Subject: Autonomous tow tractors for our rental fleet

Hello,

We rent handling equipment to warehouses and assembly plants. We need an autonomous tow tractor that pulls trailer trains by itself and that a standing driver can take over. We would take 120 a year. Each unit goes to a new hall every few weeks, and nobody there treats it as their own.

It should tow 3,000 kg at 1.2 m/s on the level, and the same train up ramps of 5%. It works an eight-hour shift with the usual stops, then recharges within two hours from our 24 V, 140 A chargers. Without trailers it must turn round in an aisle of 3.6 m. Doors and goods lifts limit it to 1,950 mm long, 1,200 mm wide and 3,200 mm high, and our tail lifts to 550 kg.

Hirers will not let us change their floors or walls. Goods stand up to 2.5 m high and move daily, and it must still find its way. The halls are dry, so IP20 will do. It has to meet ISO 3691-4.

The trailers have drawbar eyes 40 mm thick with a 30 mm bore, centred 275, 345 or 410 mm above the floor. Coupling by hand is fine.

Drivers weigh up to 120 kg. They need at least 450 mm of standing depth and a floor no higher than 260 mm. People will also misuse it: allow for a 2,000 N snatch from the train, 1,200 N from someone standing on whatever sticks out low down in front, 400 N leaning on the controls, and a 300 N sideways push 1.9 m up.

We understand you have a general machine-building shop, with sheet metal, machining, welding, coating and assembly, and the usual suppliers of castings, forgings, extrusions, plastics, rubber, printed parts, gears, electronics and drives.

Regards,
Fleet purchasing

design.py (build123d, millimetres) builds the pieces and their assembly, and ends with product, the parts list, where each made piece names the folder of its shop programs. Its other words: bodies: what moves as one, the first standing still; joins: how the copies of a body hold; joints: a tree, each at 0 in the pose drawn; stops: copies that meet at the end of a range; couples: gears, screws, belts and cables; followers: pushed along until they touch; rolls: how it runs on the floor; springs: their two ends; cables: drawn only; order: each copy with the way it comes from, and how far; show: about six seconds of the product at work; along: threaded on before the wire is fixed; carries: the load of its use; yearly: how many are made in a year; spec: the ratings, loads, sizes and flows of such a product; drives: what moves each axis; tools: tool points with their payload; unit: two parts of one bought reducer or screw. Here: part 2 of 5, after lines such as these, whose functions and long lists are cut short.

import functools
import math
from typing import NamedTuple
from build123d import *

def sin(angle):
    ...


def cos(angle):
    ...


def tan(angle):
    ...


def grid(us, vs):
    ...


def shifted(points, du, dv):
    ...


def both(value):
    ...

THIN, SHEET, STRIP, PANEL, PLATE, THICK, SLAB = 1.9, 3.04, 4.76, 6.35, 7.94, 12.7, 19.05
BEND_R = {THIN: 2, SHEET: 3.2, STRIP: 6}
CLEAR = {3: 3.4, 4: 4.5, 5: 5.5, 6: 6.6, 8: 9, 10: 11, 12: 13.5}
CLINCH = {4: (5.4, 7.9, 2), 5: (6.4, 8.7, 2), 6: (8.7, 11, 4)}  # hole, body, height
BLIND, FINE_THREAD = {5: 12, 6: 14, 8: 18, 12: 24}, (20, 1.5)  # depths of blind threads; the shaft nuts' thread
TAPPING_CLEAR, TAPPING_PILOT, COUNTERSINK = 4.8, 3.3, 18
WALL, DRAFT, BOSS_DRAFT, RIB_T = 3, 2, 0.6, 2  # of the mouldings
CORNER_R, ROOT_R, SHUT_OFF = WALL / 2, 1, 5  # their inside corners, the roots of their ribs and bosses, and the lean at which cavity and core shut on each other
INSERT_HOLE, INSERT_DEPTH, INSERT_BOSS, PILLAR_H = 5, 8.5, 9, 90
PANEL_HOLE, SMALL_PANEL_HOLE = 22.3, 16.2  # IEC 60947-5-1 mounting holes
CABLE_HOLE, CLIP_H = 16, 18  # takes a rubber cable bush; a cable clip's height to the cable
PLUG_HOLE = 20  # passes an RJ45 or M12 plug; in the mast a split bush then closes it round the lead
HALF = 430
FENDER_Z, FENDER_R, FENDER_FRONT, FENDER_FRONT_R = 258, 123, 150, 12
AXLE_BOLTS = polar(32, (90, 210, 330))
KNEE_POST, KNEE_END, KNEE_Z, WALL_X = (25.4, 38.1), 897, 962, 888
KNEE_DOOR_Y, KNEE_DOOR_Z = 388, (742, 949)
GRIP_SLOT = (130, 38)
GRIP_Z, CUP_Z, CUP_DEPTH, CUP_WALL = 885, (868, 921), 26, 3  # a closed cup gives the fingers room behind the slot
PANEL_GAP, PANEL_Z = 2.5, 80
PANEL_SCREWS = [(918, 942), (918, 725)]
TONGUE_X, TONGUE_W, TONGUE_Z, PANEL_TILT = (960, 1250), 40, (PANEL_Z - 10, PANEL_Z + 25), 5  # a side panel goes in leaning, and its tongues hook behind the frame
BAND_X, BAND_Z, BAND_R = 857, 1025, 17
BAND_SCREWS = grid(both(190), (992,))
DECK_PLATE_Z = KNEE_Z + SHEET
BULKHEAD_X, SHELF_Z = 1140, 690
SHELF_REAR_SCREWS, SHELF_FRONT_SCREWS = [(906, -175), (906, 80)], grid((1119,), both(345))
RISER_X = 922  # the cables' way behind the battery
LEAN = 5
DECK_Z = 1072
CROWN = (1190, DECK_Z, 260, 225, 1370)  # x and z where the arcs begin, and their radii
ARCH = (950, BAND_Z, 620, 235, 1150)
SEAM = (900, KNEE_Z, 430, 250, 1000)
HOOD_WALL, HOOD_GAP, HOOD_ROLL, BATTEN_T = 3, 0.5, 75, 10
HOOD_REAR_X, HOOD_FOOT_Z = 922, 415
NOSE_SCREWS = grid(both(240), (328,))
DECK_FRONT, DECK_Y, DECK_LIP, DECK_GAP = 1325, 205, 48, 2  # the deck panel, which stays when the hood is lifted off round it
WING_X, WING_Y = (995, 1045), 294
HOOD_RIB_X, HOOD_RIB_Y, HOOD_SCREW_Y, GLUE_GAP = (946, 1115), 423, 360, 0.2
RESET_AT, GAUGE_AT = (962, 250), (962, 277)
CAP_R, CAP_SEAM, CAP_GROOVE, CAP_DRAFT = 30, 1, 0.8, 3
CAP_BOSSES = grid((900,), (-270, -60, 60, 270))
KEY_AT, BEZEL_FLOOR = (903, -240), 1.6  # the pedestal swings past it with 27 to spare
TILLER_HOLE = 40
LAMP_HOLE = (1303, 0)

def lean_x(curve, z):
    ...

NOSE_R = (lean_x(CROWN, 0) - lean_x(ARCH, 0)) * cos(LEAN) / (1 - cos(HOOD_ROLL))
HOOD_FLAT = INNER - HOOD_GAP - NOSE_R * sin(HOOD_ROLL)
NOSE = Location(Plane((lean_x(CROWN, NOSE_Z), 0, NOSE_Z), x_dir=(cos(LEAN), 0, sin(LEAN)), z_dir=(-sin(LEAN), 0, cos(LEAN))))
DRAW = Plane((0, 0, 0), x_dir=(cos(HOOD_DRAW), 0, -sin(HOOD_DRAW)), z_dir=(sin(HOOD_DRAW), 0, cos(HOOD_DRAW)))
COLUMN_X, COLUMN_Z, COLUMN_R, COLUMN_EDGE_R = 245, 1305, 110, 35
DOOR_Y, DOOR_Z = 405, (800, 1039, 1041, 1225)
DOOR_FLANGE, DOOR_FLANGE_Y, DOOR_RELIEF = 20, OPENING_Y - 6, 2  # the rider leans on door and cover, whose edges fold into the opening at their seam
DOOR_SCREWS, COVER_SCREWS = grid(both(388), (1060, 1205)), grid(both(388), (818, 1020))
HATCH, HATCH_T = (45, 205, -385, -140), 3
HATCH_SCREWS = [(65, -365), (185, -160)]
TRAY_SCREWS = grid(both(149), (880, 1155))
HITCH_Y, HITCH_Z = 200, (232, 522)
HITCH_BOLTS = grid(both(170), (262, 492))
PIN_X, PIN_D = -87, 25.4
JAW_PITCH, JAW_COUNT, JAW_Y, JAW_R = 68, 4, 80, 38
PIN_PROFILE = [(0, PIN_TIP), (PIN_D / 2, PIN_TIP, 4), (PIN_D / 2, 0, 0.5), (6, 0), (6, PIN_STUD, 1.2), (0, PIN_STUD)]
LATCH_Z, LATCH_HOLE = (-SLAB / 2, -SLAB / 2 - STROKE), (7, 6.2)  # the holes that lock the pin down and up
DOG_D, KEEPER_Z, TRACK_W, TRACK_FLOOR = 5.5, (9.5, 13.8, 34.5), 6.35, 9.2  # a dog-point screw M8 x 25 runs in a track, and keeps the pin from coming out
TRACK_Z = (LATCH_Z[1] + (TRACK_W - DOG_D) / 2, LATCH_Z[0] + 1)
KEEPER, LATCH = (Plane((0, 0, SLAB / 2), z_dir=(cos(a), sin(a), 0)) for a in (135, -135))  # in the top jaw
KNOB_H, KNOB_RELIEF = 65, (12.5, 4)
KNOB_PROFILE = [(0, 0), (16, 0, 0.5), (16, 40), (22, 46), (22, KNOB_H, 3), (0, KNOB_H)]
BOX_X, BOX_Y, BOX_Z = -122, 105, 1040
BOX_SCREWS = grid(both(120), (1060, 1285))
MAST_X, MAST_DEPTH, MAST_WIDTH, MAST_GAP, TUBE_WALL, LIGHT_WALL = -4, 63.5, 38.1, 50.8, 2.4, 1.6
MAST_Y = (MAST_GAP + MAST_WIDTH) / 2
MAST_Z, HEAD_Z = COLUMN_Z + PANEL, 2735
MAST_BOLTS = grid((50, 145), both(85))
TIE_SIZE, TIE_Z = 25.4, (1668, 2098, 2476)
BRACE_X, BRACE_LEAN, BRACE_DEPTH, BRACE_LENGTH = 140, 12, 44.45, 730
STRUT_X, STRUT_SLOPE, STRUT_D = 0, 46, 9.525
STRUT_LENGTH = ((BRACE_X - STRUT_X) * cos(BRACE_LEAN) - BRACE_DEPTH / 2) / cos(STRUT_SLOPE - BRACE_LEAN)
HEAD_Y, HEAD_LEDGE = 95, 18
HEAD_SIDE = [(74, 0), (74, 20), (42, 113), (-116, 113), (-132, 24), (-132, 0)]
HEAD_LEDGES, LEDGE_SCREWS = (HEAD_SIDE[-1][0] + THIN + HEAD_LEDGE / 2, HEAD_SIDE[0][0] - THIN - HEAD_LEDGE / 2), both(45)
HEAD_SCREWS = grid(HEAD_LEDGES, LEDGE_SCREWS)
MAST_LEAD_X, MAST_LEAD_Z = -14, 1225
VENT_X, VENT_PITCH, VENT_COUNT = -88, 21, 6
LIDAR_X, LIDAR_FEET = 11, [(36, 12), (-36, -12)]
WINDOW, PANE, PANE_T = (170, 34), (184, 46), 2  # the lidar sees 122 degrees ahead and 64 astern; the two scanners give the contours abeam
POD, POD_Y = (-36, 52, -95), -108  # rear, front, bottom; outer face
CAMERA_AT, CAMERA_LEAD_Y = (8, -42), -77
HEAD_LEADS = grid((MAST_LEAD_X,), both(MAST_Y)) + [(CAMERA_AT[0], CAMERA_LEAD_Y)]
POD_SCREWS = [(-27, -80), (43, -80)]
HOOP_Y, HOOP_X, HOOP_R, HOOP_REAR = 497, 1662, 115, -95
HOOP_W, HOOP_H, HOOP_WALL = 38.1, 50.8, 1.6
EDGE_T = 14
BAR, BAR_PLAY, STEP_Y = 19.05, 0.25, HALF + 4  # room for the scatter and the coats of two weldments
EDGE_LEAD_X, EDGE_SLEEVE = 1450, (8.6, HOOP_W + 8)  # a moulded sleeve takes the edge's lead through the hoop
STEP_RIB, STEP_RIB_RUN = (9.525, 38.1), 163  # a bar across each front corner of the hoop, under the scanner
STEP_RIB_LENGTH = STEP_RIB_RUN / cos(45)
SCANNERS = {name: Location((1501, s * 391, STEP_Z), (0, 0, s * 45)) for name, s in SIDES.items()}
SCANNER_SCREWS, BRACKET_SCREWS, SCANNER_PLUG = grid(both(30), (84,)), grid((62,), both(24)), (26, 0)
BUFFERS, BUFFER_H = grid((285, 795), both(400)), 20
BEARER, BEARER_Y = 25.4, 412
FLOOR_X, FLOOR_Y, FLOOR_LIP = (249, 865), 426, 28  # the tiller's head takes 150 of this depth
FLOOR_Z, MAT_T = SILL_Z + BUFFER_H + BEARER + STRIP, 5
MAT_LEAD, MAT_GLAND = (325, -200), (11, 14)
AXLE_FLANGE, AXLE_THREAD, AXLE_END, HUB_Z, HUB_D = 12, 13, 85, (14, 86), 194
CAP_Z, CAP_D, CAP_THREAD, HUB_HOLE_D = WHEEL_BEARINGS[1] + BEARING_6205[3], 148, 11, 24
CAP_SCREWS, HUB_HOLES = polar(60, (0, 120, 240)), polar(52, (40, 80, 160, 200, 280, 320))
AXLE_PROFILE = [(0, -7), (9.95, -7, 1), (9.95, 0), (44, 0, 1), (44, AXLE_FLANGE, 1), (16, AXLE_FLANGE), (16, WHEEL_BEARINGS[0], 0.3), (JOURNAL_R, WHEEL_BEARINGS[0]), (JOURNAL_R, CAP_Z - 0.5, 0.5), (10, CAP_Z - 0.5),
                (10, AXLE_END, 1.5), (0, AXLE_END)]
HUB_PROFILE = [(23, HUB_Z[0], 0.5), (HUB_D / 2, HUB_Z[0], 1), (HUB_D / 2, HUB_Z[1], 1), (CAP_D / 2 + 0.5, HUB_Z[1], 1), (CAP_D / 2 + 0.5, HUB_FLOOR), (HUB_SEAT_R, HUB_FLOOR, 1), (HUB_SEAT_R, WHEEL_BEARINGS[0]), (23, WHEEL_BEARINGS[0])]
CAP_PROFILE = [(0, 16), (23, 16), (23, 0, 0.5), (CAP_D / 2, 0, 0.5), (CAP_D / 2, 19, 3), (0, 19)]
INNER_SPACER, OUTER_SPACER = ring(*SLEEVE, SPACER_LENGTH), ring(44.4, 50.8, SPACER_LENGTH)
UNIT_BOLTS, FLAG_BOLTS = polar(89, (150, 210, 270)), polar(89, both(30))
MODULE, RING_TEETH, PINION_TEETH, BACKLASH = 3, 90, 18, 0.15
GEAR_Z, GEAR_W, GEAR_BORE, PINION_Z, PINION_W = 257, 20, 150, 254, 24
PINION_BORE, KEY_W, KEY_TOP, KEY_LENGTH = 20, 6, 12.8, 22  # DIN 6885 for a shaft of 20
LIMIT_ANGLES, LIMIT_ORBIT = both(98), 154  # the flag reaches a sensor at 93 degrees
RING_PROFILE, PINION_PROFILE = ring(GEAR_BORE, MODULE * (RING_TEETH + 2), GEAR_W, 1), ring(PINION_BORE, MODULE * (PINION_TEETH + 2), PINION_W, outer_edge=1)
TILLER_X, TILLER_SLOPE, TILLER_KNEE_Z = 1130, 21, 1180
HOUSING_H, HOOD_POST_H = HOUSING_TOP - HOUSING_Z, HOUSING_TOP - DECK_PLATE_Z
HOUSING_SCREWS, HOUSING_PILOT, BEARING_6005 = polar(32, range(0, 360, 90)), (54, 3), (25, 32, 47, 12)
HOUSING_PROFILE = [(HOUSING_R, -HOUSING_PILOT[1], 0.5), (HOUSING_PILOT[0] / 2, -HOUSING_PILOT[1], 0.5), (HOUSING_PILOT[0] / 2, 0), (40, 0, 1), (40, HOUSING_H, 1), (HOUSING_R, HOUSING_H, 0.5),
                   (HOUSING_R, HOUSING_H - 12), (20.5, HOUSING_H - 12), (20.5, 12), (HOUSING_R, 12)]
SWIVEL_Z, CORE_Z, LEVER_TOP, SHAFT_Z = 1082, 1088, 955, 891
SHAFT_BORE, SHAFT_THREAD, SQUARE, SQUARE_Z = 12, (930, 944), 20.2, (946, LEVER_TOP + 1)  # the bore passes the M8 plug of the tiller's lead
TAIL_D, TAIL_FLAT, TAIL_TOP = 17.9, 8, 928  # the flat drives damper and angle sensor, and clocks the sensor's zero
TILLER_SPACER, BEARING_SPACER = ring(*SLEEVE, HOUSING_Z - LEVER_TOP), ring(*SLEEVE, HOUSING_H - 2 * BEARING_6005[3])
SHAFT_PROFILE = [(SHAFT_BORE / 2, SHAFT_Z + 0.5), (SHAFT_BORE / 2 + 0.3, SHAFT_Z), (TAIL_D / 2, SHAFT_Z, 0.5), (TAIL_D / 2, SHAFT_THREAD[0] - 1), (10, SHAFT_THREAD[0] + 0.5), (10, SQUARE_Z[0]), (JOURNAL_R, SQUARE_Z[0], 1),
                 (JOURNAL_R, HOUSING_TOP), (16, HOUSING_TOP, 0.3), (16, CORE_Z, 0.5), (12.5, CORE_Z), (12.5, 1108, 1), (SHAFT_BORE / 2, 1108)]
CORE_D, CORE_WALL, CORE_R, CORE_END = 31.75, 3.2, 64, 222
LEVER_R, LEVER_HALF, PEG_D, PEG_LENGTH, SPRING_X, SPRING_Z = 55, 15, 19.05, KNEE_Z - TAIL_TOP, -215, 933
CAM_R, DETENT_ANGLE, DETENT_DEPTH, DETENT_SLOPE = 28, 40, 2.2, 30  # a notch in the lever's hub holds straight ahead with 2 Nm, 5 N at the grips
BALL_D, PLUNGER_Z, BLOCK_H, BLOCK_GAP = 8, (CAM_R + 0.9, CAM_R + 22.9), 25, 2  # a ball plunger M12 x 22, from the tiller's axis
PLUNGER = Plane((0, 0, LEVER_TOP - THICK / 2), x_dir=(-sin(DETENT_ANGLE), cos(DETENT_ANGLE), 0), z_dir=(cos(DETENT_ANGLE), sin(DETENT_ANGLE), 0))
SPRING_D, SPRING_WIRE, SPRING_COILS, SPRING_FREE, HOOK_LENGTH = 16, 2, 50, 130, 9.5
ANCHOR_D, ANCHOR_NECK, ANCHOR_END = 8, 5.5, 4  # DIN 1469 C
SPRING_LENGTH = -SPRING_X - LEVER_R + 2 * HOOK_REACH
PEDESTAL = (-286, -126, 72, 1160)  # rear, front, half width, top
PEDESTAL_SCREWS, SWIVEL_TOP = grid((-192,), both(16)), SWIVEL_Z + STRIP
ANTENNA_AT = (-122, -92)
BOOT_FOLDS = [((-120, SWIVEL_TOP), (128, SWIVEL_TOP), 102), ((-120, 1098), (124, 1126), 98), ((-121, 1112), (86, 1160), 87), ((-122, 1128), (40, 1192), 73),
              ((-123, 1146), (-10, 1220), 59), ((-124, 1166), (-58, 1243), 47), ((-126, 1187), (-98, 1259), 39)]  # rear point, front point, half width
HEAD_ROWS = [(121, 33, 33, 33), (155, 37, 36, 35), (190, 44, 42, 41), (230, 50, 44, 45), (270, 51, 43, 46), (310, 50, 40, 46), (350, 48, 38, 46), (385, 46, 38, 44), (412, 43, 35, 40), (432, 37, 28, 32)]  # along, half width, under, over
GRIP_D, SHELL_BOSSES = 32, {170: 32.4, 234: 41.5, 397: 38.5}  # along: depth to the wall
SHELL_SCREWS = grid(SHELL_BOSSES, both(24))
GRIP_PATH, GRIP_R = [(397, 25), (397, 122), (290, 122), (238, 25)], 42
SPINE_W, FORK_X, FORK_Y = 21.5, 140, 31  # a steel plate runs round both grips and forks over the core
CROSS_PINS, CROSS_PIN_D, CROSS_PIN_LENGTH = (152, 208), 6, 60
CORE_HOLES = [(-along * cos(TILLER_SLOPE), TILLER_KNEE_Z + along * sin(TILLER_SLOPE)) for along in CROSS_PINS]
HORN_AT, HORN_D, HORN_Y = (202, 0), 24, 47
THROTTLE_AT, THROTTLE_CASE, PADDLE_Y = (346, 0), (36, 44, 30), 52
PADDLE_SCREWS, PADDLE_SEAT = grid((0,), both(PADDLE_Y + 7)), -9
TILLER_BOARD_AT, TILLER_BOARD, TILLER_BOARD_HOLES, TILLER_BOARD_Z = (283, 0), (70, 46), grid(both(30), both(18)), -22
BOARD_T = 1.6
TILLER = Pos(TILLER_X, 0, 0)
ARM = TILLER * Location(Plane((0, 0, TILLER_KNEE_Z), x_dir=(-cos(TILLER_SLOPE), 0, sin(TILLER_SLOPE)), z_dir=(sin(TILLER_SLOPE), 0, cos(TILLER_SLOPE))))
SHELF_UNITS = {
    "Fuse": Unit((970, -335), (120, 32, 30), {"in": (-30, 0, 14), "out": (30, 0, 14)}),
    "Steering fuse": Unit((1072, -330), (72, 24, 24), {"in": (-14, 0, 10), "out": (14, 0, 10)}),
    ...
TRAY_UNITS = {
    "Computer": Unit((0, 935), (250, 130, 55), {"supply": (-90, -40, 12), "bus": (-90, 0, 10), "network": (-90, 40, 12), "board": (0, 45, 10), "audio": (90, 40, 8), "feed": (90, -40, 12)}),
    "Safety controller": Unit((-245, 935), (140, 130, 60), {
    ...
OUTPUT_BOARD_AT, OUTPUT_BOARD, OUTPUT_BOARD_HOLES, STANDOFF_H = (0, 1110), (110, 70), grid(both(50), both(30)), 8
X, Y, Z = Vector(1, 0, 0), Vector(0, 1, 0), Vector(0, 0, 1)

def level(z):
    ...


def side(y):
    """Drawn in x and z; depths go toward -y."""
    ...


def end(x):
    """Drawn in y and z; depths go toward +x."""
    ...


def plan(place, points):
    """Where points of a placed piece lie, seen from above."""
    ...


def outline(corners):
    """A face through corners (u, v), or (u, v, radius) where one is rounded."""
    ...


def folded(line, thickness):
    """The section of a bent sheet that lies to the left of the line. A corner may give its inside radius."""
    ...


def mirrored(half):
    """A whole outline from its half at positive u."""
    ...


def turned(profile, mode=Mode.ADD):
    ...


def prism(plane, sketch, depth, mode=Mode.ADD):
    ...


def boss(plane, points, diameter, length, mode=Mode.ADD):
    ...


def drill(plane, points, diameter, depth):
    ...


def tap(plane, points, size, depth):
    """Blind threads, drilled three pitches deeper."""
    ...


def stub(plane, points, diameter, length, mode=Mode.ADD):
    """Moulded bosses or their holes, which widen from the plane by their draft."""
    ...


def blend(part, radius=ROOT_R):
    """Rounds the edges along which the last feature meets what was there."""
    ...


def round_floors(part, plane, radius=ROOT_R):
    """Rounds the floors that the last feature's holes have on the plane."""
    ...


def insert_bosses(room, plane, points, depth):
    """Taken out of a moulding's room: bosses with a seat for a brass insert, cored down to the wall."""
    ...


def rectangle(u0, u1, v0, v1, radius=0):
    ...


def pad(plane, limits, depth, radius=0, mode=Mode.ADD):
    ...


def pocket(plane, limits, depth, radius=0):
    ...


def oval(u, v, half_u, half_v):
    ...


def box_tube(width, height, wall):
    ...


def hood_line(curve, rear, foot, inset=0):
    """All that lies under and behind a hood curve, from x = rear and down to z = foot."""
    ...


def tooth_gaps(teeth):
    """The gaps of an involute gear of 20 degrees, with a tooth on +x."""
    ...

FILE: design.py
def seam_flange(z, way):
    """Folds a sheet's edge at z into the column, between two reliefs. The sheet lies above z (way 1) or below it (-1)."""
    root = z + way * (BEND_R[THIN] + THIN + 1)
    pocket(end(0), (*both(DOOR_FLANGE_Y + DOOR_RELIEF), *sorted((z, root))), THIN)
    drill(end(0), grid(both(DOOR_FLANGE_Y + DOOR_RELIEF / 2), (root,)), DOOR_RELIEF, THIN)
    line = [(THIN - DOOR_FLANGE, z), (THIN, z), (THIN, root)]
    extrude(Plane.XZ * folded(line[::way], THIN), DOOR_FLANGE_Y, both=True)


def make_column_door():
    with BuildPart() as part:
        pad(end(0), (*both(DOOR_Y), *DOOR_Z[2:]), THIN, 5)
        seam_flange(DOOR_Z[2], 1)
        pocket(end(0), (*both(GRIP_SLOT[0] / 2), 1150, 1150 + GRIP_SLOT[1]), THIN, 10)
        drill(end(0), DOOR_SCREWS, CLEAR[5], THIN)
    return part.part


def make_column_cover():
    with BuildPart() as part:
        pad(end(0), (*both(DOOR_Y), *DOOR_Z[:2]), THIN, 5)
        seam_flange(DOOR_Z[1], -1)
        drill(end(0), COVER_SCREWS, CLEAR[5], THIN)
    return part.part


def make_hatch():
    """Plastic, for the radio under it."""
    with BuildPart() as part:
        pad(level(0), HATCH, HATCH_T, 12)
        drill(level(0), HATCH_SCREWS, CLEAR[5], HATCH_T)
    return part.part


# ================================================================ Covers
def make_side_panel():
    with BuildPart() as part:
        prism(side(THIN / 2), hood_line(SEAM, KNEE_END + 2, PANEL_Z + 2, PANEL_GAP), THIN)
        drill(side(THIN / 2), PANEL_SCREWS, CLEAR[6], THIN)
    return part.part


def make_panel_tongue():
    with BuildPart() as part:
        pad(side(THIN / 2), (*both(TONGUE_W / 2), *TONGUE_Z), THIN, 5)
    return part.part


def make_knee_door():
    with BuildPart() as part:
        pad(end(0), (*both(KNEE_DOOR_Y), *KNEE_DOOR_Z), THIN, 4)
        pocket(end(0), (*both(GRIP_SLOT[0] / 2), GRIP_Z, GRIP_Z + GRIP_SLOT[1]), THIN, 10)
    return part.part


def make_rear_band():
    with BuildPart() as part:
        prism(level(KNEE_Z), folded([(KNEE_END - 0.5, HALF), (BAND_X, HALF, BAND_R), (BAND_X, -HALF, BAND_R), (KNEE_END - 0.5, -HALF)], SHEET), BAND_Z - KNEE_Z)
        drill(end(BAND_X), BAND_SCREWS, CLEAR[6], SHEET)
    return part.part


def hood_section(roll, inset, rear, foot):
    """The hood's side view where its edge has rolled so many degrees from the crown toward the arch."""
    share = (1 - cos(roll)) / (1 - cos(HOOD_ROLL))
    curve = [c + (a - c) * share for c, a in zip(CROWN, ARCH)]
    return side(-HOOD_FLAT - (NOSE_R - inset) * sin(roll)) * hood_line(curve, rear, foot, inset * cos(roll))


def hood_body(roll, inset, rear, foot):
    sections = [hood_section(roll * k / 6, inset, rear, foot) for k in range(7)]
    with BuildPart() as part:
        loft(sections)
        mirror(about=Plane.XZ)
        extrude(sections[0], 2 * HOOD_FLAT, dir=Y)
    return part.part


def hood_trim():
    """The rear, front and lower limits of the hood, measured square to its draw."""
    rear, front, foot = (DRAW.to_local_coords(Vector(x, 0, z)) for x, z in ((HOOD_REAR_X, DECK_Z), (lean_x(CROWN, HOOD_FOOT_Z), HOOD_FOOT_Z), (lean_x(ARCH, HOOD_FOOT_Z + 10), HOOD_FOOT_Z + 10)))
    return rear.X, front.X, foot.Z


def hood_cut():
    """The waste that is routed off, seen from above: the rear edge, and the notch round the deck panel."""
    slant, wing, notch, beyond = DECK_GAP / 2, WING_Y + DECK_GAP, DECK_Y + DECK_GAP, HALF + 15
    half = [(BAND_X, beyond), (HOOD_REAR_X, beyond), (HOOD_REAR_X, wing), (WING_X[0] + slant, wing, 8), (WING_X[1] + slant, notch), (DECK_FRONT + 3 * DECK_GAP, notch, 8)]
    return outline(half + [(x, -y, *r) for x, y, *r in reversed(half)])


def make_hood():
    """With the grab rail off and its four screws out, it lifts off round the deck panel and the tiller."""
    rear, front, foot = hood_trim()
    with BuildPart() as part:
        add(hood_body(HOOD_ROLL, 0, 840, 330))
        add(hood_body(HOOD_ROLL + 8, HOOD_WALL, 830, 320), mode=Mode.SUBTRACT)
        pad(DRAW.offset(foot), (rear, front, *both(HALF)), 600, mode=Mode.INTERSECT)
        prism(level(DECK_Z), hood_cut(), -250, Mode.SUBTRACT)
        drill(Plane(NOSE * Location(end(1))), NOSE_SCREWS, TAPPING_CLEAR, -2 * HOOD_WALL)
    return part.part


def hood_inside(x, y):
    """The height of the hood's underside over the floor."""
    roll = math.degrees(math.asin(max(y - HOOD_FLAT, 0) / (NOSE_R - HOOD_WALL)))
    share = (1 - cos(roll)) / (1 - cos(HOOD_ROLL))
    start, top, radius = (c + (a - c) * share for c, a in zip(CROWN[:3], ARCH))
    return top - radius + math.sqrt((radius - HOOD_WALL * cos(roll)) ** 2 - max(x - start, 0) ** 2)


def hood_rib(x, inner):
    """Glued under the hood's shoulder; it stands on the deck plate."""
    first = max(inner, HOOD_FLAT)
    ys = [first + (HOOD_RIB_Y - first) * sin(k * 9) for k in range(9)] + [HOOD_RIB_Y - 3, HOOD_RIB_Y]
    crown = [(y, hood_inside(x, y) - GLUE_GAP) for y in ys]
    with BuildSketch() as sketch:
        with BuildLine():
            for k in range(0, len(crown) - 1, 2):
                ThreePointArc(*crown[k:k + 3])
            Polyline(crown[-1], (HOOD_RIB_Y, DECK_PLATE_Z), (inner, DECK_PLATE_Z), *[(inner, crown[0][1])] * (inner < first), crown[0])
        make_face()
    with BuildPart() as part:
        prism(end(-BATTEN_T / 2), sketch.sketch, BATTEN_T)
    return part.part


def rear_rib_blank():
    return hood_rib(HOOD_RIB_X[0], WING_Y + 2 * DECK_GAP)


def make_rear_hood_rib():
    with BuildPart() as part:
        add(rear_rib_blank())
        drill(level(DECK_PLATE_Z), [(0, HOOD_SCREW_Y)], INSERT_HOLE, INSERT_DEPTH)
    return part.part


def make_front_hood_rib():
    return hood_rib(HOOD_RIB_X[1], DECK_Y + 2 * DECK_GAP)


def make_deck_panel():
    """The level middle of the deck. Its lips close the step where the hood falls away."""
    relief, foot = BEND_R[SHEET] + SHEET + 1, DECK_Z - DECK_LIP
    lips = (WING_X[1] + 4, DECK_FRONT - relief)
    half = [(HOOD_REAR_X + 0.3, WING_Y, 3), (WING_X[0], WING_Y, 8), (WING_X[1], DECK_Y), (WING_X[1], DECK_Y - relief), (lips[1], DECK_Y - relief)]
    with BuildPart() as part:
        prism(level(DECK_Z), outline(half + [(x, -y, *r) for x, y, *r in reversed(half)]), -SHEET)
        prism(end(lips[0]), folded([(DECK_Y, foot), (DECK_Y, DECK_Z), (-DECK_Y, DECK_Z), (-DECK_Y, foot)], SHEET), lips[1] - lips[0])
        extrude(Plane.XZ * folded([(DECK_FRONT + DECK_LIP * tan(LEAN), foot), (DECK_FRONT, DECK_Z), (lips[0], DECK_Z)], SHEET), DECK_Y - relief, both=True)
        drill(level(DECK_Z), [(TILLER_X, 0)], TILLER_HOLE, -SHEET)
        drill(level(DECK_Z), plan(TILLER, HOUSING_SCREWS), CLEAR[5], -SHEET)
        drill(level(DECK_Z), [LAMP_HOLE], CABLE_HOLE, -SHEET)
        drill(level(DECK_Z), [RESET_AT, GAUGE_AT], SMALL_PANEL_HOLE, -SHEET)
    return part.part


def make_hood_batten():
    with BuildPart() as part:
        pad(end(-HOOD_WALL), (*both(NOSE_SCREWS[1][0] + 14), NOSE_SCREWS[0][1] - 11, NOSE_SCREWS[0][1] + 14), -BATTEN_T, 3)
        drill(end(-HOOD_WALL), NOSE_SCREWS, TAPPING_PILOT, -BATTEN_T)
    return part.part


def make_hood_post():
    with BuildPart() as part:
        boss(level(0), [(0, 0)], BAR, HOOD_POST_H)
        tap(level(0), [(0, 0)], 5, BLIND[5])
    return part.part


def deck_edge(inset):
    """The rear edge of the deck from side to side, or with an inset the room under it."""
    depth = (DECK_Z - BAND_Z) / (1 - cos(HOOD_ROLL))
    rear, front = BAND_X + inset, BAND_X + 130
    with BuildPart() as part:
        with BuildSketch(end(BAND_X - 1)):
            with Locations((-HOOD_FLAT, DECK_Z - depth), (HOOD_FLAT, DECK_Z - depth)):
                Ellipse(NOSE_R - inset, depth - inset)
            add(rectangle(*both(HOOD_FLAT), BAND_Z - 1, DECK_Z - inset))
        extrude(amount=front - BAND_X + 1)
        top = (rear + (DECK_Z - BAND_Z) * tan(CAP_DRAFT), DECK_Z - inset, CAP_R - inset)
        prism(side(HALF), outline([(rear, BAND_Z), (front, BAND_Z), (front, DECK_Z + 1), (rear + CAP_R + 10, DECK_Z + 1), (rear + CAP_R + 10, top[1]), top]), 2 * HALF, Mode.INTERSECT)
        extrude(level(BAND_Z) * rectangle(rear - 0.3, front + 50, *both(HALF - inset), BAND_R + SHEET - inset), 50, dir=Z, taper=CAP_DRAFT, mode=Mode.INTERSECT)
        creases = [e for e in part.edges().filter_by(GeomType.BSPLINE) if e.center().X < rear + CAP_R and e.center().Z > BAND_Z + 1]
        fillet(creases, CORNER_R + WALL - inset)
    return part.part


def deck_cap_forms(hand):
    """A moulding is its outer body less its room. The room runs on past the cap's open ends, where it leans to shut on the cavity."""
    bosses, front = [p for p in CAP_BOSSES if p[1] * hand > 0], HOOD_REAR_X - 1.5 * CAP_SEAM
    low, high = BAND_Z - 5, DECK_Z + 5
    with BuildPart() as groove:  # the left cap's, in line with the deck panel's edge
        pad(side(WING_Y + DECK_GAP), (BAND_X - 5, HOOD_REAR_X + 10, BAND_Z, high), DECK_GAP)
        add(deck_edge(CAP_GROOVE), mode=Mode.SUBTRACT)
    with BuildPart() as outer:
        add(deck_edge(0))
        pad(level(KNEE_Z), (BAND_X - 5, front, *both(HALF + 1)), 200, mode=Mode.INTERSECT)
        if hand > 0:
            add(groove.part, mode=Mode.SUBTRACT)
    with BuildPart() as shut:  # all of the body that is not this cap
        extrude(end(BAND_X - 5) * outline([(hand * (CAP_SEAM / 2 + 1.5), low), (hand * CAP_SEAM / 4, high), (-hand * 500, high), (-hand * 500, low)]), 200, dir=X)
        add(deck_edge(0), mode=Mode.INTERSECT)
    with BuildPart() as room:
        add(deck_edge(WALL))
        insert_bosses(room, level(DECK_PLATE_Z + PILLAR_H), bosses, 14)
        add(shut.part)
        prism(side(HALF + 1), outline([(BAND_X - 5, low), (front + (high - low) * tan(SHUT_OFF), low), (front, high), (BAND_X - 5, high)]), 2 * HALF + 2, Mode.INTERSECT)
        if hand < 0:
            boss(level(DECK_Z), [KEY_AT], PANEL_HOLE, -2 * WALL)
    return outer.part, room.part


def moulding(outer, room):
    with BuildPart() as part:
        add(outer)
        add(room, mode=Mode.SUBTRACT)
    return part.part


def make_right_deck_cap():
    return moulding(*deck_cap_forms(-1))


def make_left_deck_cap():
    return moulding(*deck_cap_forms(1))


def make_key_bezel():
    """A dish round the key, about the key's middle."""
    middle = (22, 30)
    with BuildPart() as part:
        loft([level(0) * oval(*middle, 58, 82), level(5) * oval(*middle, 54, 78)])
        loft([level(BEZEL_FLOOR) * oval(*middle, 48, 68), level(5) * oval(*middle, 51, 74)], mode=Mode.SUBTRACT)
        drill(level(0), [(0, 0)], PANEL_HOLE, 5)
    return part.part


# ================================================================ Bumper and platform
def hoop_path():
    with BuildLine() as path:
        FilletPolyline((HOOP_REAR, -HOOP_Y), (HOOP_X, -HOOP_Y), (HOOP_X, HOOP_Y), (HOOP_REAR, HOOP_Y), radius=HOOP_R)
    return path.wire()


def make_bumper_hoop():
    with BuildPart() as part:
        sweep(end(HOOP_REAR) * Pos(-HOOP_Y, 0) * box_tube(HOOP_W, HOOP_H, HOOP_WALL), hoop_path())
        drill(side(-HALF), [(EDGE_LEAD_X, 0)], CLEAR[8], 100)
    return part.part


def make_safety_edge():
    face, half = -HOOP_Y - HOOP_W / 2, HOOP_H / 2 - 2
    with BuildPart() as part:
        section = outline([(face, -half), (face, half), (face - EDGE_T, half - 5, 12), (face - EDGE_T, 5 - half, 12)])
        sweep(end(HOOP_REAR) * section, hoop_path())
        boss(side(face), [(EDGE_LEAD_X, 0)], EDGE_SLEEVE[0], -EDGE_SLEEVE[1])
    return part.part


def make_bumper_cap():
    length, play = FENDER_R + HOOP_REAR, 0.15
    with BuildPart() as part:
        prism(level(-HOOP_H / 2), outline([(0, -HOOP_W / 2), (0, HOOP_W / 2 + EDGE_T), (-length, HOOP_W / 2 + EDGE_T, length - 2), (-length, -HOOP_W / 2)]), HOOP_H)
        prism(end(-length), outline([(-HOOP_W / 2, -HOOP_H / 2), (HOOP_W / 2 + EDGE_T + 0.1, -HOOP_H / 2, 14), (HOOP_W / 2 + EDGE_T + 0.1, HOOP_H / 2, 14), (-HOOP_W / 2, HOOP_H / 2)]), length, Mode.INTERSECT)
        pad(end(0), (*both(HOOP_W / 2 - HOOP_WALL - play), *both(HOOP_H / 2 - HOOP_WALL - play)), 20, 3)
        chamfer(part.faces().sort_by(Axis.X)[-1].edges(), 1)
        pocket(end(20), (*both(HOOP_W / 2 - 3.6), *both(HOOP_H / 2 - 3.6)), -22, 3)
        prism(level(2 - HOOP_H / 2), outline([(-2, 2 - HOOP_W / 2), (-2, HOOP_W / 2 + 4), (2 - length, HOOP_W / 2 + 4, length - 6), (2 - length, 2 - HOOP_W / 2)]), HOOP_H - 4, Mode.SUBTRACT)
    return part.part


def step():
    lap, scanner = HOOP_Y - HOOP_W / 2 + 11, SCANNERS["right"]
    with BuildPart() as part:
        corners = [(-FENDER_R, STEP_Y), (1424, STEP_Y), (1424, 400), (1500, 335), (1605, 335, 20), (1605, 440, 40), (1550, lap, 40), (-FENDER_R, lap, 4)]
        prism(level(-SHEET / 2), outline([(x, -y, *r) for x, y, *r in corners]), SHEET)
        drill(level(-SHEET / 2), plan(scanner, BRACKET_SCREWS), CLEAR[5], SHEET)
        drill(level(-SHEET / 2), plan(scanner, [SCANNER_PLUG]), PLUG_HOLE, SHEET)
    return part.part


def make_right_step():
    return step()


def make_left_step():
    return step()


def make_step_rib():
    with BuildPart() as part:
        prism(level(-STEP_RIB_LENGTH), rectangle(*both(STEP_RIB[0] / 2), *both(STEP_RIB[1] / 2)), 2 * STEP_RIB_LENGTH)
        for hand in both(1):
            split(bisect_by=Plane((0, 0, hand * STEP_RIB_LENGTH / 2), z_dir=(-1, 0, -hand)))
    return part.part


def make_scanner_bracket():
    with BuildPart() as part:
        extrude(Plane.XZ * folded([(0, 100), (0, 0), (108, 0), (108, 26)], SHEET), 48, both=True)
        drill(end(0), SCANNER_SCREWS, CLEAR[5], SHEET)
        drill(level(0), BRACKET_SCREWS, CLINCH[5][0], SHEET)
        drill(level(0), [SCANNER_PLUG], PLUG_HOLE, SHEET)
    return part.part


def make_floor_plate():
    with BuildPart() as part:
        prism(end(FLOOR_X[0]), folded([(FLOOR_Y, -FLOOR_LIP), (FLOOR_Y, 0), (-FLOOR_Y, 0), (-FLOOR_Y, -FLOOR_LIP)], STRIP), FLOOR_X[1] - FLOOR_X[0])
        drill(level(0), BUFFERS, CLEAR[6], -STRIP)
        drill(level(0), [MAT_LEAD], CABLE_HOLE, -STRIP)
    return part.part


def make_floor_bearer():
    with BuildPart() as part:
        prism(side(BEARER_Y), box_tube(BEARER, BEARER, TUBE_WALL), 2 * BEARER_Y)
        drill(level(-BEARER / 2), grid((0,), both(BUFFERS[1][1])), CLEAR[6], BEARER)
    return part.part


def make_mat():
    """A switching mat: it finds a rider wherever he stands."""
    with BuildPart() as part:
        pad(level(0), (FLOOR_X[0] + 3, FLOOR_X[1] - 3, *both(FLOOR_Y - 11)), MAT_T, 4)
        drill(level(0), BUFFERS, 18, MAT_T)
        boss(level(0), [MAT_LEAD], MAT_GLAND[0], -MAT_GLAND[1])
    return part.part


# ================================================================ Hitch
def make_hitch_plate():
    with BuildPart() as part:
        pad(end(0), (*both(HITCH_Y), *HITCH_Z), -THICK, 20)
        drill(end(0), HITCH_BOLTS, CLEAR[12], -THICK)
    return part.part


def make_hitch_jaw():
    """About the pin's hole."""
    root, apex = -THICK - PIN_X, -JAW_R * math.sqrt(2)
    with BuildPart() as part:
        prism(level(0), outline([(root, -JAW_Y), (root, JAW_Y), (apex + JAW_Y, JAW_Y, 30), (apex, 0, JAW_R), (apex + JAW_Y, -JAW_Y, 30)]), SLAB)
        drill(level(0), [(0, 0)], PIN_D + 1, SLAB)
    return part.part


def make_hitch_rib():
    with BuildPart() as part:
        prism(side(THICK / 2), outline([(0, 0), (0, 190), (-38, 178, 14), (-38, 12, 14)]), THICK)
    return part.part

def make_top_jaw():
    with BuildPart() as part:
        add(make_hitch_jaw())
        for plane, thread in ((KEEPER, 8), (LATCH, 12)):
            drill(plane, [(0, 0)], thread, JAW_R + 1)
    return part.part


def make_hitch_pin():
    with BuildPart() as part:
        turned(PIN_PROFILE)
        drill(side(PIN_D / 2), grid((0,), LATCH_Z), *LATCH_HOLE)
        with BuildSketch(end(TRACK_FLOOR)):
            with Locations((0, sum(TRACK_Z) / 2)):
                SlotCenterToCenter(TRACK_Z[1] - TRACK_Z[0], TRACK_W, rotation=90)
        extrude(amount=PIN_D, mode=Mode.SUBTRACT)
    return part.part


def make_pin_knob():
    with BuildPart() as part:
        turned(KNOB_PROFILE)
        tap(level(0), [(0, 0)], 12, BLIND[12])
        drill(level(0), [(0, 0)], *KNOB_RELIEF)
    return part.part


def make_mast_box():
    """Covers the plugs of the mast's cables."""
    flange = BOX_SCREWS[-1][0] + 11
    with BuildPart() as part:
        prism(level(BOX_Z), folded([(0, -flange), (0, THIN - BOX_Y), (BOX_X + THIN, THIN - BOX_Y, 8), (BOX_X + THIN, BOX_Y - THIN, 8), (0, BOX_Y - THIN), (0, flange)], THIN), COLUMN_Z - BOX_Z)
        drill(end(0), BOX_SCREWS, CLEAR[5], -THIN)
    return part.part


def make_box_floor():
    y = BOX_Y - THIN
    with BuildPart() as part:
        prism(level(0), outline([(-0.5, y), (BOX_X + THIN, y, 8), (BOX_X + THIN, -y, 8), (-0.5, -y)]), SHEET)
    return part.part


# ================================================================ Mast
def make_mast_foot():
    with BuildPart() as part:
        pad(level(0), (BOX_X, BRACE_X + 35, *both(BOX_Y)), PANEL, 10)
        drill(level(0), MAST_BOLTS, CLEAR[8], PANEL)
        drill(level(0), grid((MAST_X + MAST_LEAD_X,), both(MAST_Y)), PLUG_HOLE, PANEL)
    return part.part


def make_mast_upright():
    with BuildPart() as part:
        prism(level(0), box_tube(MAST_DEPTH, MAST_WIDTH, LIGHT_WALL), HEAD_Z - MAST_Z)
    return part.part


def make_mast_tie():
    with BuildPart() as part:
        prism(side(MAST_GAP / 2), box_tube(TIE_SIZE, TIE_SIZE, TUBE_WALL), MAST_GAP)
    return part.part


def make_mast_brace():
    with BuildPart() as part:
        prism(level(-20), box_tube(BRACE_DEPTH, MAST_GAP, LIGHT_WALL), BRACE_LENGTH + 20)
        split(bisect_by=Plane((0, 0, 0), z_dir=(sin(BRACE_LEAN), 0, cos(BRACE_LEAN))))
    return part.part


def make_mast_strut():
    with BuildPart() as part:
        boss(level(-20), [(0, 0)], STRUT_D, STRUT_LENGTH + 40)
        split(bisect_by=Plane((0, 0, 0), z_dir=(-cos(STRUT_SLOPE), 0, sin(STRUT_SLOPE))))
        split(bisect_by=Plane((0, 0, STRUT_LENGTH), z_dir=(-sin(STRUT_SLOPE - BRACE_LEAN), 0, -cos(STRUT_SLOPE - BRACE_LEAN))))
    return part.part


def make_head_gusset():
    with BuildPart() as part:
        prism(end(0), outline([(0, 0), (0, -135), (4, -135), (27, -6), (27, 0)]), STRIP)
    return part.part


def make_head_plate():
    with BuildPart() as part:
        pad(level(0), (HEAD_SIDE[-1][0] + THIN + 0.5, HEAD_SIDE[0][0] - THIN - 0.5, *both(HEAD_Y - THIN - 0.5)), STRIP, 3)
        drill(level(0), HEAD_SCREWS + POD_SCREWS, TAPPING_CLEAR, STRIP)
        drill(level(0), HEAD_LEADS, PLUG_HOLE, STRIP)
        drill(level(0), shifted(LIDAR_FEET, LIDAR_X, 0), 4, STRIP)
    return part.part


def head_windows():
    """The outer faces of the brow and the rear wall, about their middles."""
    walls = [[Vector(x, 0, z) for x, z in HEAD_SIDE[k:k + 2]] for k in (1, 3)]
    return [Plane((a + b) / 2, x_dir=Y, z_dir=Y.cross(b - a)) for a, b in walls]


def make_head_cover():
    with BuildPart() as part:
        prism(side(HEAD_Y), folded(HEAD_SIDE, THIN), 2 * HEAD_Y)
        for wall in head_windows():
            pocket(wall, (*both(WINDOW[0] / 2), *both(WINDOW[1] / 2)), -THIN, 5)
    return part.part


def make_lidar_pane():
    with BuildPart() as part:
        pad(level(0), (*both(PANE[0] / 2), *both(PANE[1] / 2)), PANE_T, 3)
    return part.part


def make_head_cheek():
    with BuildPart() as part:
        with BuildSketch(side(THIN / 2)):
            add(outline([(x, z, (BEND_R[THIN] + THIN) * bool(z)) for x, z in HEAD_SIDE]))
            add(folded(HEAD_SIDE, THIN), mode=Mode.SUBTRACT)
            with Locations(*[(VENT_X + k * VENT_PITCH, 62) for k in range(VENT_COUNT)]):
                SlotOverall(56, 8, rotation=80, mode=Mode.SUBTRACT)
        extrude(amount=THIN, dir=-Y)
    return part.part


def make_head_ledge():
    with BuildPart() as part:
        pad(level(0), (*both(HEAD_LEDGE / 2), *both(LEDGE_SCREWS[1] + 15)), STRIP)
        drill(level(0), grid((0,), LEDGE_SCREWS), 4, STRIP)
    return part.part


def make_camera_pod():
    rear, front, bottom = POD
    mast = -MAST_Y - MAST_WIDTH / 2 - 0.5

    def flank(inset):
        return outline([(rear + inset, -inset), (rear + inset, bottom + inset, 14), (front - 8 - inset, bottom + inset, 18), (front - inset, -30, 30), (front - inset, -inset)])

    with BuildPart() as part:
        prism(side(mast), flank(0), mast - POD_Y)
        chamfer([e for e in part.faces().sort_by(Axis.Y)[0].edges() if e.center().Z < -1], 3)
        prism(side(mast), flank(2), mast - POD_Y - WALL, Mode.SUBTRACT)
        boss(level(0), POD_SCREWS, 9, -15)
        drill(side(POD_Y), [CAMERA_AT], PANEL_HOLE, -WALL)
        drill(level(0), POD_SCREWS, TAPPING_PILOT, -15)
        drill(level(0), HEAD_LEADS[-1:], PLUG_HOLE + 2, -2)
    return part.part


# ================================================================ Rear wheels
def make_stub_axle():
    with BuildPart() as part:
        turned(AXLE_PROFILE)
        drill(level(0), AXLE_BOLTS, 10, AXLE_FLANGE)
    return part.part


def make_wheel_hub():
    with BuildPart() as part:
        turned(HUB_PROFILE)
        drill(level(0), CAP_SCREWS, CLEAR[6], CAP_Z)
        drill(level(0), HUB_HOLES, HUB_HOLE_D, CAP_Z)
    return part.part


def make_hub_cap():
    with BuildPart() as part:
        turned(CAP_PROFILE)
        tap(level(0), CAP_SCREWS, 6, CAP_THREAD)
    return part.part


def make_inner_spacer():
    with BuildPart() as part:
        turned(INNER_SPACER)
    return part.part


def make_outer_spacer():
    with BuildPart() as part:
        turned(OUTER_SPACER)
    return part.part


# ================================================================ Steering gears
def make_ring_gear():
    with BuildPart() as part:
        turned(RING_PROFILE)
        prism(level(0), tooth_gaps(RING_TEETH), GEAR_W, Mode.SUBTRACT)
        drill(level(0), UNIT_BOLTS + FLAG_BOLTS, CLEAR[8], GEAR_W)
    return part.part


def make_pinion():
    with BuildPart() as part:
        turned(PINION_PROFILE)
        prism(level(0), tooth_gaps(PINION_TEETH), PINION_W, Mode.SUBTRACT)
        pocket(level(0), (0, KEY_TOP, *both(KEY_W / 2)), PINION_W)
    return part.part


def make_limit_flag():
    with BuildPart() as part:
        half = [(58, 54, 3), (80, 62, 6), (106, 14, 10), (LIMIT_ORBIT + 8, 12, 4)]
        prism(level(0), outline(half + [(x, -y, r) for x, y, r in reversed(half)]), SHEET)
        drill(level(0), [(0, 0)], 152, SHEET)
        drill(level(0), FLAG_BOLTS, CLEAR[8], SHEET)
    return part.part


# ================================================================ Tiller
def make_tiller_housing():
    with BuildPart() as part:
        turned(HOUSING_PROFILE)
        tap(level(0), HOUSING_SCREWS, 5, BLIND[5])
        tap(level(HOUSING_H), HOUSING_SCREWS, 5, -BLIND[5])
    return part.part


def make_tiller_shaft():
    with BuildPart() as part:
        turned(SHAFT_PROFILE)
        for angle in range(0, 360, 90):
            pocket(level(SQUARE_Z[0]).rotated((0, 0, angle)), (SQUARE / 2, SQUARE, *both(SQUARE)), SQUARE_Z[1] - SQUARE_Z[0])
        pocket(level(SHAFT_Z), (*both(TAIL_D), -TAIL_D, -TAIL_FLAT), TAIL_TOP - SHAFT_Z)
    return part.part


def make_tiller_spacer():
    with BuildPart() as part:
        turned(TILLER_SPACER)
    return part.part


def make_bearing_spacer():
    with BuildPart() as part:
        turned(BEARING_SPACER)
    return part.part


def make_tiller_lever():
    flank = 2 * DETENT_DEPTH / tan(DETENT_SLOPE)
    with BuildPart() as part:
        with BuildSketch() as sketch:
            Circle(CAM_R)
            add(rectangle(-LEVER_R - 13, 0, *both(LEVER_HALF), 4))
            fillet([v for v in sketch.vertices() if abs(Vector(v).length - CAM_R) < 0.01 and v.X < 0], 3)
            RectangleRounded(SQUARE + 0.3, SQUARE + 0.3, 3, mode=Mode.SUBTRACT)
            add(outline([(CAM_R - DETENT_DEPTH, 0, 1), (CAM_R + DETENT_DEPTH, -flank), (CAM_R + DETENT_DEPTH, flank)]), rotation=DETENT_ANGLE, mode=Mode.SUBTRACT)
        extrude(amount=THICK)
        drill(level(0), [(-LEVER_R, 0)], ANCHOR_D, THICK)
    return part.part


def make_detent_block():
    """Hangs from the deck plate and holds the ball plunger."""
    with BuildPart() as part:
        pad(level(0), (*both(BAR / 2), *both(BAR / 2)), -BLOCK_H)
        drill(end(-BAR / 2), [(0, PLUNGER.origin.Z - KNEE_Z)], 12, BAR)
    return part.part


def make_peg():
    """A stop for the lever; the damper hangs on its end."""
    with BuildPart() as part:
        boss(level(0), [(0, 0)], PEG_D, -PEG_LENGTH)
        tap(level(-PEG_LENGTH), [(0, 0)], 5, BLIND[5])
    return part.part


def make_centring_spring():
    coil = (SPRING_D - SPRING_WIRE) / 2
    with BuildPart() as part:
        boss(level(HOOK_LENGTH), [(0, 0)], SPRING_D, SPRING_LENGTH - 2 * HOOK_LENGTH)
        drill(level(0), [(0, 0)], SPRING_D - 2 * SPRING_WIRE, SPRING_LENGTH)
        with Locations(*[Plane.XZ.shift_origin((0, 0, z)) for z in (coil, SPRING_LENGTH - coil)]):
            Torus(coil, SPRING_WIRE / 2 - 0.01)
        pad(level(0), (*both(SPRING_D), *both(SPRING_D)), SPRING_LENGTH, mode=Mode.INTERSECT)
    return part.part


def make_tiller_core():
    with BuildPart() as part:
        with BuildLine(Plane.XZ) as path:
            FilletPolyline((0, CORE_Z), (0, TILLER_KNEE_Z), (-CORE_END * cos(TILLER_SLOPE), TILLER_KNEE_Z + CORE_END * sin(TILLER_SLOPE)), radius=CORE_R)
        with BuildSketch(level(CORE_Z)):
            Circle(CORE_D / 2)
            Circle(CORE_D / 2 - CORE_WALL, mode=Mode.SUBTRACT)
        sweep(path=path.wire())
        drill(side(CORE_D), CORE_HOLES, CROSS_PIN_D, 2 * CORE_D)
    return part.part


def spine_blank():
    (bar, _), (_, reach), (knee, _), (root_x, root_y) = GRIP_PATH
    slant, slot = math.degrees(math.atan2(reach - root_y, knee - root_x)), CORE_D / 2 + 0.05

    def edge(out, y):
        """Along the outer (1) or inner (-1) side of the right grip, from the fork at y to the cross bar."""
        off = out * SPINE_W / 2
        return [(FORK_X, y, 2), (root_x + (y - root_y) / tan(slant) - off / sin(slant), y, 8), (knee - off * tan(slant / 2), reach + off, GRIP_R + off), (bar + off, reach + off, GRIP_R + off)]

    def flipped(corners):
        return [(x, -y, r) for x, y, r in reversed(corners)]

    outer, inner = edge(1, FORK_Y), edge(-1, slot)
    with BuildPart() as part:
        prism(level(-THICK / 2), outline(outer + flipped(outer) + flipped(inner)[::-1] + inner[::-1]), THICK)
        drill(level(-THICK / 2), SHELL_SCREWS, CLEAR[4], THICK)
    return part.part


def make_tiller_spine():
    """Takes a lean on a grip into the core, steel on steel; the shells are clamped on it."""
    with BuildPart() as part:
        add(spine_blank())
        drill(side(FORK_Y), grid(CROSS_PINS, (0,)), CROSS_PIN_D, 2 * FORK_Y)
    return part.part


def make_swivel_plate():
    rear, _, half, _ = PEDESTAL
    (boot_rear, _), (boot_front, _), boot_half = BOOT_FOLDS[0]
    with BuildPart() as part:
        with BuildSketch():
            with Locations(((boot_rear + boot_front) / 2, 0)):
                SlotOverall(boot_front - boot_rear, 2 * boot_half)
            add(rectangle(rear + 1, 0, *both(half - 1), half - 9))
            with Locations((ANTENNA_AT[0], ANTENNA_AT[1] / 2)):
                SlotCenterToCenter(-ANTENNA_AT[1], 30, rotation=90)
        extrude(amount=STRIP)
        drill(level(0), [(0, 0)], 32.4, STRIP)
        drill(level(0), PEDESTAL_SCREWS, TAPPING_CLEAR, STRIP)
        drill(level(0), [ANTENNA_AT], 8, STRIP)
    return part.part


def pedestal_body(inset):
    rear, front, half, top = PEDESTAL
    under_head = Plane(TILLER.inverse() * ARM).offset(-47 - inset)
    waist = outline([(rear + inset, inset - half, half - 8 - inset), (front - inset, inset - half, 14 - inset), (front - inset, half - inset, 14 - inset), (rear + inset, half - inset, half - 8 - inset)])
    with BuildPart() as part:
        extrude(level(SWIVEL_TOP) * waist, top - inset - SWIVEL_TOP, dir=Z, taper=DRAFT)
        fillet(part.faces().sort_by(Axis.Z)[-1].edges(), CORNER_R + WALL - inset)
        loft([level(top - WALL - 0.5) * oval(-204, 0, 68 - inset, 59 - inset), under_head * Rot(0, 0, 180) * oval(-212, 0, 52 - inset, 36 - inset)])
        blend(part, CORNER_R + inset)
        fillet(part.faces().sort_by(Axis.Z)[-1].edges(), CORNER_R + WALL - inset)
    return part.part


def pedestal_forms():
    with BuildPart() as outer:
        add(pedestal_body(0))
        drill(level(1200), [(-241, 0)], 10, 40)  # the antenna's lead goes up to the head
    with BuildPart() as room:
        add(pedestal_body(WALL))
        insert_bosses(room, level(SWIVEL_TOP + PILLAR_H), PEDESTAL_SCREWS, 23)
        prism(side(-PEDESTAL[2] + 6), outline([(-157, SWIVEL_TOP), (-145, SWIVEL_TOP), (-146, SWIVEL_TOP + 10, 3), (-156, SWIVEL_TOP + 10, 3)]), 8)  # and comes in here
        split(bisect_by=Plane((0, -PEDESTAL[2] - 1.5, SWIVEL_TOP), z_dir=(0, cos(SHUT_OFF), -sin(SHUT_OFF))))
    return outer.part, room.part


def make_pedestal():
    return moulding(*pedestal_forms())


def boot_body(inset):
    """The boot's folds: a crest at each row and a groove between two."""
    rows = []
    for k, ((x0, z0), (x1, z1), half) in enumerate(BOOT_FOLDS):
        crest = (Vector(x0, 0, z0), Vector(x1, 0, z1), half)
        if k:
            rows.append((*((a + b) / 2 for a, b in zip(rows[-1], crest)), inset + 6 * (k > 1)))
        rows.append((*crest, inset))
    rings = []
    for rear, front, half, less in rows:
        across = (front - rear).normalized()
        stretch = Matrix([[(front - rear).length / 2 - less, 0, 0, 0], [0, half - less, 0, 0], [0, 0, 1, 0]])
        rings.append(Plane((rear + front) / 2, x_dir=across, z_dir=across.cross(Y)) * Face(Wire([Edge.make_circle(1)])).transform_geometry(stretch))
    with BuildPart() as part:
        loft(rings, ruled=True)
    return part.part


def make_tiller_boot():
    return moulding(boot_body(0), boot_body(WALL))


def head_body(way, inset):
    """The upper (1) or lower (-1) half of the tiller's head, with its loop grips."""
    sections, lean = [], tan(DRAFT + 1)
    for k, (x, half, under, over) in enumerate(HEAD_ROWS):
        tip = (k == len(HEAD_ROWS) - 1) - (k == 0)
        width, height = half - inset - lean, (over if way > 0 else under) - inset
        corners = mirrored([(width + GRIP_D * lean, -way * GRIP_D), (width - height * lean, way * height, 0.62 * half - inset)])
        sections.append(Pos(x - tip * inset, 0, 0) * Rot(0, -tip * way * DRAFT, 0) * (Plane.YZ * outline(corners)))
    with BuildPart() as part:
        loft(sections)
        ends = part.faces().sort_by(Axis.X)
        fillet([e for face in (ends[0], ends[-1]) for e in face.edges() if way * e.center().Z > 1 - GRIP_D], CORNER_R + WALL - inset)
        for hand in both(1):
            with BuildLine(level(-way / 2)) as path:
                FilletPolyline(*[(x, hand * y) for x, y in GRIP_PATH], radius=GRIP_R)
            with BuildSketch(Plane(path.wire() @ 0, z_dir=path.wire() % 0)):
                Circle(GRIP_D / 2 - inset)
            sweep(path=path.wire())
            blend(part, CORNER_R + inset)
        split(bisect_by=Plane.XY, keep=Keep.TOP if way > 0 else Keep.BOTTOM)
    return part.part


def tiller_shell_forms(way):
    parting = Plane((0, 0, 0), x_dir=X, z_dir=Z * way)
    (throttle, _), (length, width, height), spine = THROTTLE_AT, THROTTLE_CASE, parting.offset(THICK / 2)
    root, tip = HEAD_ROWS[0][0], HEAD_ROWS[-1][0]
    with BuildSketch() as cradle:  # four ribs hold the throttle
        for angle, reach in zip((0, 90, 180, 270), (length / 2 + 6, width / 2 + 6) * 2):
            add(Pos(throttle, 0) * Rot(0, 0, angle) * rectangle(2 * WALL, reach, *both(RIB_T / 2), 0.4 * RIB_T))
    with BuildPart() as outer:
        add(head_body(way, 0))
        if way < 0:
            stub(spine.offset(WALL), SHELL_SCREWS, 8.5, 50, Mode.SUBTRACT)
            round_floors(outer, spine.offset(WALL), ROOT_R / 2)
            drill(spine, SHELL_SCREWS, CLEAR[4], WALL)
            drill(parting.offset(30), [(240, 0)], 10, 30)
    with BuildPart() as windows:  # they run on through the wall, and lean there to shut on the cavity
        extrude(parting.offset(12.1) * rectangle(tip - 8, tip + 3, *both(15.1)), 15, dir=-parting.z_dir, taper=-SHUT_OFF)  # the belly button's neck
        boss(end(root - 3), [(0, 0)], CORE_D + 0.2, FORK_X - root)
        boss(side(PADDLE_Y + 1), [THROTTLE_AT], 9, 2 * PADDLE_Y + 2)
        for hand in both(1):
            boss(side(hand * FORK_Y), [HORN_AT], HORN_D + 0.3, -hand * (PADDLE_Y + 1 - FORK_Y))
        extrude(parting * rectangle(root - 2, tip + 2, *both(PADDLE_Y)), CORE_D, dir=parting.z_dir, taper=SHUT_OFF, mode=Mode.INTERSECT)
    with BuildPart() as room:
        add(head_body(way, WALL))
        extrude(parting.offset(-1) * cradle.sketch, 50, dir=parting.z_dir, taper=-BOSS_DRAFT, mode=Mode.SUBTRACT)
        fillet([e for e in room.edges(Select.NEW) if way * e.center().Z > 1], ROOT_R)
        if way > 0:
            for x, depth in SHELL_BOSSES.items():
                insert_bosses(room, spine, [p for p in SHELL_SCREWS if p[0] == x], depth - THICK / 2)
        else:
            stub(spine, SHELL_SCREWS, 13, 50, Mode.SUBTRACT)
            blend(room)
            posts = shifted(TILLER_BOARD_HOLES, *TILLER_BOARD_AT)
            stub(parting.offset(-TILLER_BOARD_Z), posts, 6, 25, Mode.SUBTRACT)
            blend(room)
            stub(parting.offset(12 - TILLER_BOARD_Z), posts, 2.1, -12)
        extrude(parting.offset(height / 2 + 0.1) * rectangle(throttle - length / 2 - 0.1, throttle + length / 2 + 0.1, *both(width / 2 + 0.1)), height, dir=-parting.z_dir, taper=-BOSS_DRAFT)
        add(windows.part)
        split(bisect_by=parting)
    return outer.part, room.part


def make_upper_tiller_shell():
    return moulding(*tiller_shell_forms(1))


def make_lower_tiller_shell():
    return moulding(*tiller_shell_forms(-1))


def make_throttle_paddle():
    with BuildPart() as part:
        extrude(Plane.XZ * outline([(26, -14, 10), (28, 30, 10), (-48, 26, 9), (-14, -16, 14)]), 7, both=True)
        fillet([e for f in part.faces().filter_by(Plane.XZ) for e in f.edges()], 3)
        pocket(side(7), (*both(3.1), *both(3.1)), 14)  # takes the throttle shaft's square of 6
        drill(level(PADDLE_SEAT), [(0, 0)], 6, -12)
        drill(level(0), [(0, 0)], 3.2, PADDLE_SEAT)
        drill(level(0), [(0, 0)], 2.2, 12)
    return part.part


def board(size, holes):
    with BuildPart() as part:
        pad(level(0), (*both(size[0] / 2), *both(size[1] / 2)), BOARD_T)
        drill(level(0), holes, 3.2, BOARD_T)
    return part.part


def make_tiller_board():
    return board(TILLER_BOARD, TILLER_BOARD_HOLES)


def make_output_board():
    return board(OUTPUT_BOARD, OUTPUT_BOARD_HOLES)


# ================================================================ Shelf and tray
def feet_of(units):
    return [p for unit in units.values() for p in shifted(unit.feet, *unit.at)]


def make_power_shelf():
    rear, notch = WALL_X + 4, RISER_X + 22
    with BuildPart() as part:
        prism(level(0), outline([(rear, -370, 6), (BULKHEAD_X - 2, -370, 6), (BULKHEAD_X - 2, 370, 6), (notch, 370, 6), (notch, 105, 10), (rear, 105, 6)]), -PANEL)
        drill(level(0), SHELF_REAR_SCREWS + SHELF_FRONT_SCREWS, CLEAR[6], -PANEL)
        drill(level(0), feet_of(SHELF_UNITS), 4, -PANEL)
    return part.part


def make_control_tray():
    with BuildPart() as part:
        pad(level(0), (*both(325), 855, 1180), -PANEL, 8)
        pocket(level(0), (175, 300, 880, 1040), -PANEL, 15)
        drill(level(0), TRAY_SCREWS, CLEAR[6], -PANEL)
        drill(level(0), feet_of(TRAY_UNITS), 4, -PANEL)
        drill(level(0), shifted(OUTPUT_BOARD_HOLES, *OUTPUT_BOARD_AT), 3, -PANEL)
    return part.part


# ================================================================ Standard parts
HEADS = {  # by thread: head diameter, head height, key
    "ISO4762": {4: (7, 4, 3), 5: (8.5, 5, 4), 6: (10, 6, 5), 8: (13, 8, 6), 10: (16, 10, 8), 12: (18, 12, 10)},
    "ISO7380": {5: (9.5, 2.75, 3), 6: (10.5, 3.3, 4)},
    "ISO10642": {8: (17.9, 4.95, 5)},
    "ISO4017": {8: (13, 5.3, 13), 10: (16, 6.4, 16)},
    "ISO7045": {3: (5.6, 2.4, 1.6)},
    "TAPPING": {2.9: (5.5, 2.4, 1.6), 4.2: (8, 3.5, 2.4)},
}


def hexagon(plane, across_flats, depth, mode=Mode.ADD):
    with BuildSketch() as section:
        RegularPolygon(across_flats / 2, 6, major_radius=False)
    prism(plane, section.sketch, depth, mode)


def thread_of(standard):
    return [float(v) for v in standard.split()[1].lstrip("M").split("x")]


def make_screw(standard):
    kind, (size, length) = standard.split()[0], thread_of(standard)
    across, height, key = HEADS[kind][size]
    r = across / 2
    heads = {"ISO4762": [(size / 2, 0), (r, 0), (r, height, height / 10), (0, height)], "ISO10642": [(size / 2, -height), (r, 0), (0, 0)], "ISO4017": [(size / 2, 0), (0, 0)]}
    dome = [(size / 2, 0), (r, 0), (r, 0.15 * height), (0.88 * r, 0.5 * height), (0.68 * r, 0.8 * height), (0.45 * r, height), (0, height)]
    with BuildPart() as part:
        turned([(0, -length), (size / 2, -length, 0.4 * size if kind == "TAPPING" else 0.5), *heads.get(kind, dome)])
        if kind == "ISO4017":
            hexagon(level(0), across, height)
        else:
            hexagon(level(height * (kind != "ISO10642")), key, -0.55 * height, Mode.SUBTRACT)
    return part.part


def make_nut(size, across_flats, height):
    with BuildPart() as part:
        hexagon(level(0), across_flats, height)
        turned([(0, 0), (0.6 * across_flats, 0, 0.1 * across_flats), (0.6 * across_flats, height, 0.1 * across_flats), (0, height)], Mode.INTERSECT)
        drill(level(0), [(0, 0)], size, height)
    return part.part


def make_round(*steps, bore=0):
    """A stack of cylinders (diameter, from, to) along z."""
    with BuildPart() as part:
        for diameter, z0, z1 in steps:
            boss(level(z0), [(0, 0)], diameter, z1 - z0)
        if bore:
            drill(level(min(s[1] for s in steps)), [(0, 0)], bore, 1000)
    return part.part


def make_clinch_nut(size):
    hole, body, height = CLINCH[size]
    return make_round((hole, -0.9, 0), (body, 0, height), bore=size)


def make_inner_ring(bearing):
    return make_round((bearing[1], 0, bearing[3]), bore=bearing[0])


def make_outer_ring(bearing):
    return make_round((bearing[2], 0, bearing[3]), bore=bearing[1] + 0.2)


def make_standoff(size, across_flats, height, depth):
    with BuildPart() as part:
        hexagon(level(0), across_flats, height)
        boss(level(0), [(0, 0)], size, -6)
        drill(level(height), [(0, 0)], size, -depth)
    return part.part


def make_set_screw(size, length):
    with BuildPart() as part:
        turned([(0, -length), (size / 2, -length, 0.5), (size / 2, 0), (0, 0)])
        hexagon(level(0), size / 2, -length / 2, Mode.SUBTRACT)
    return part.part
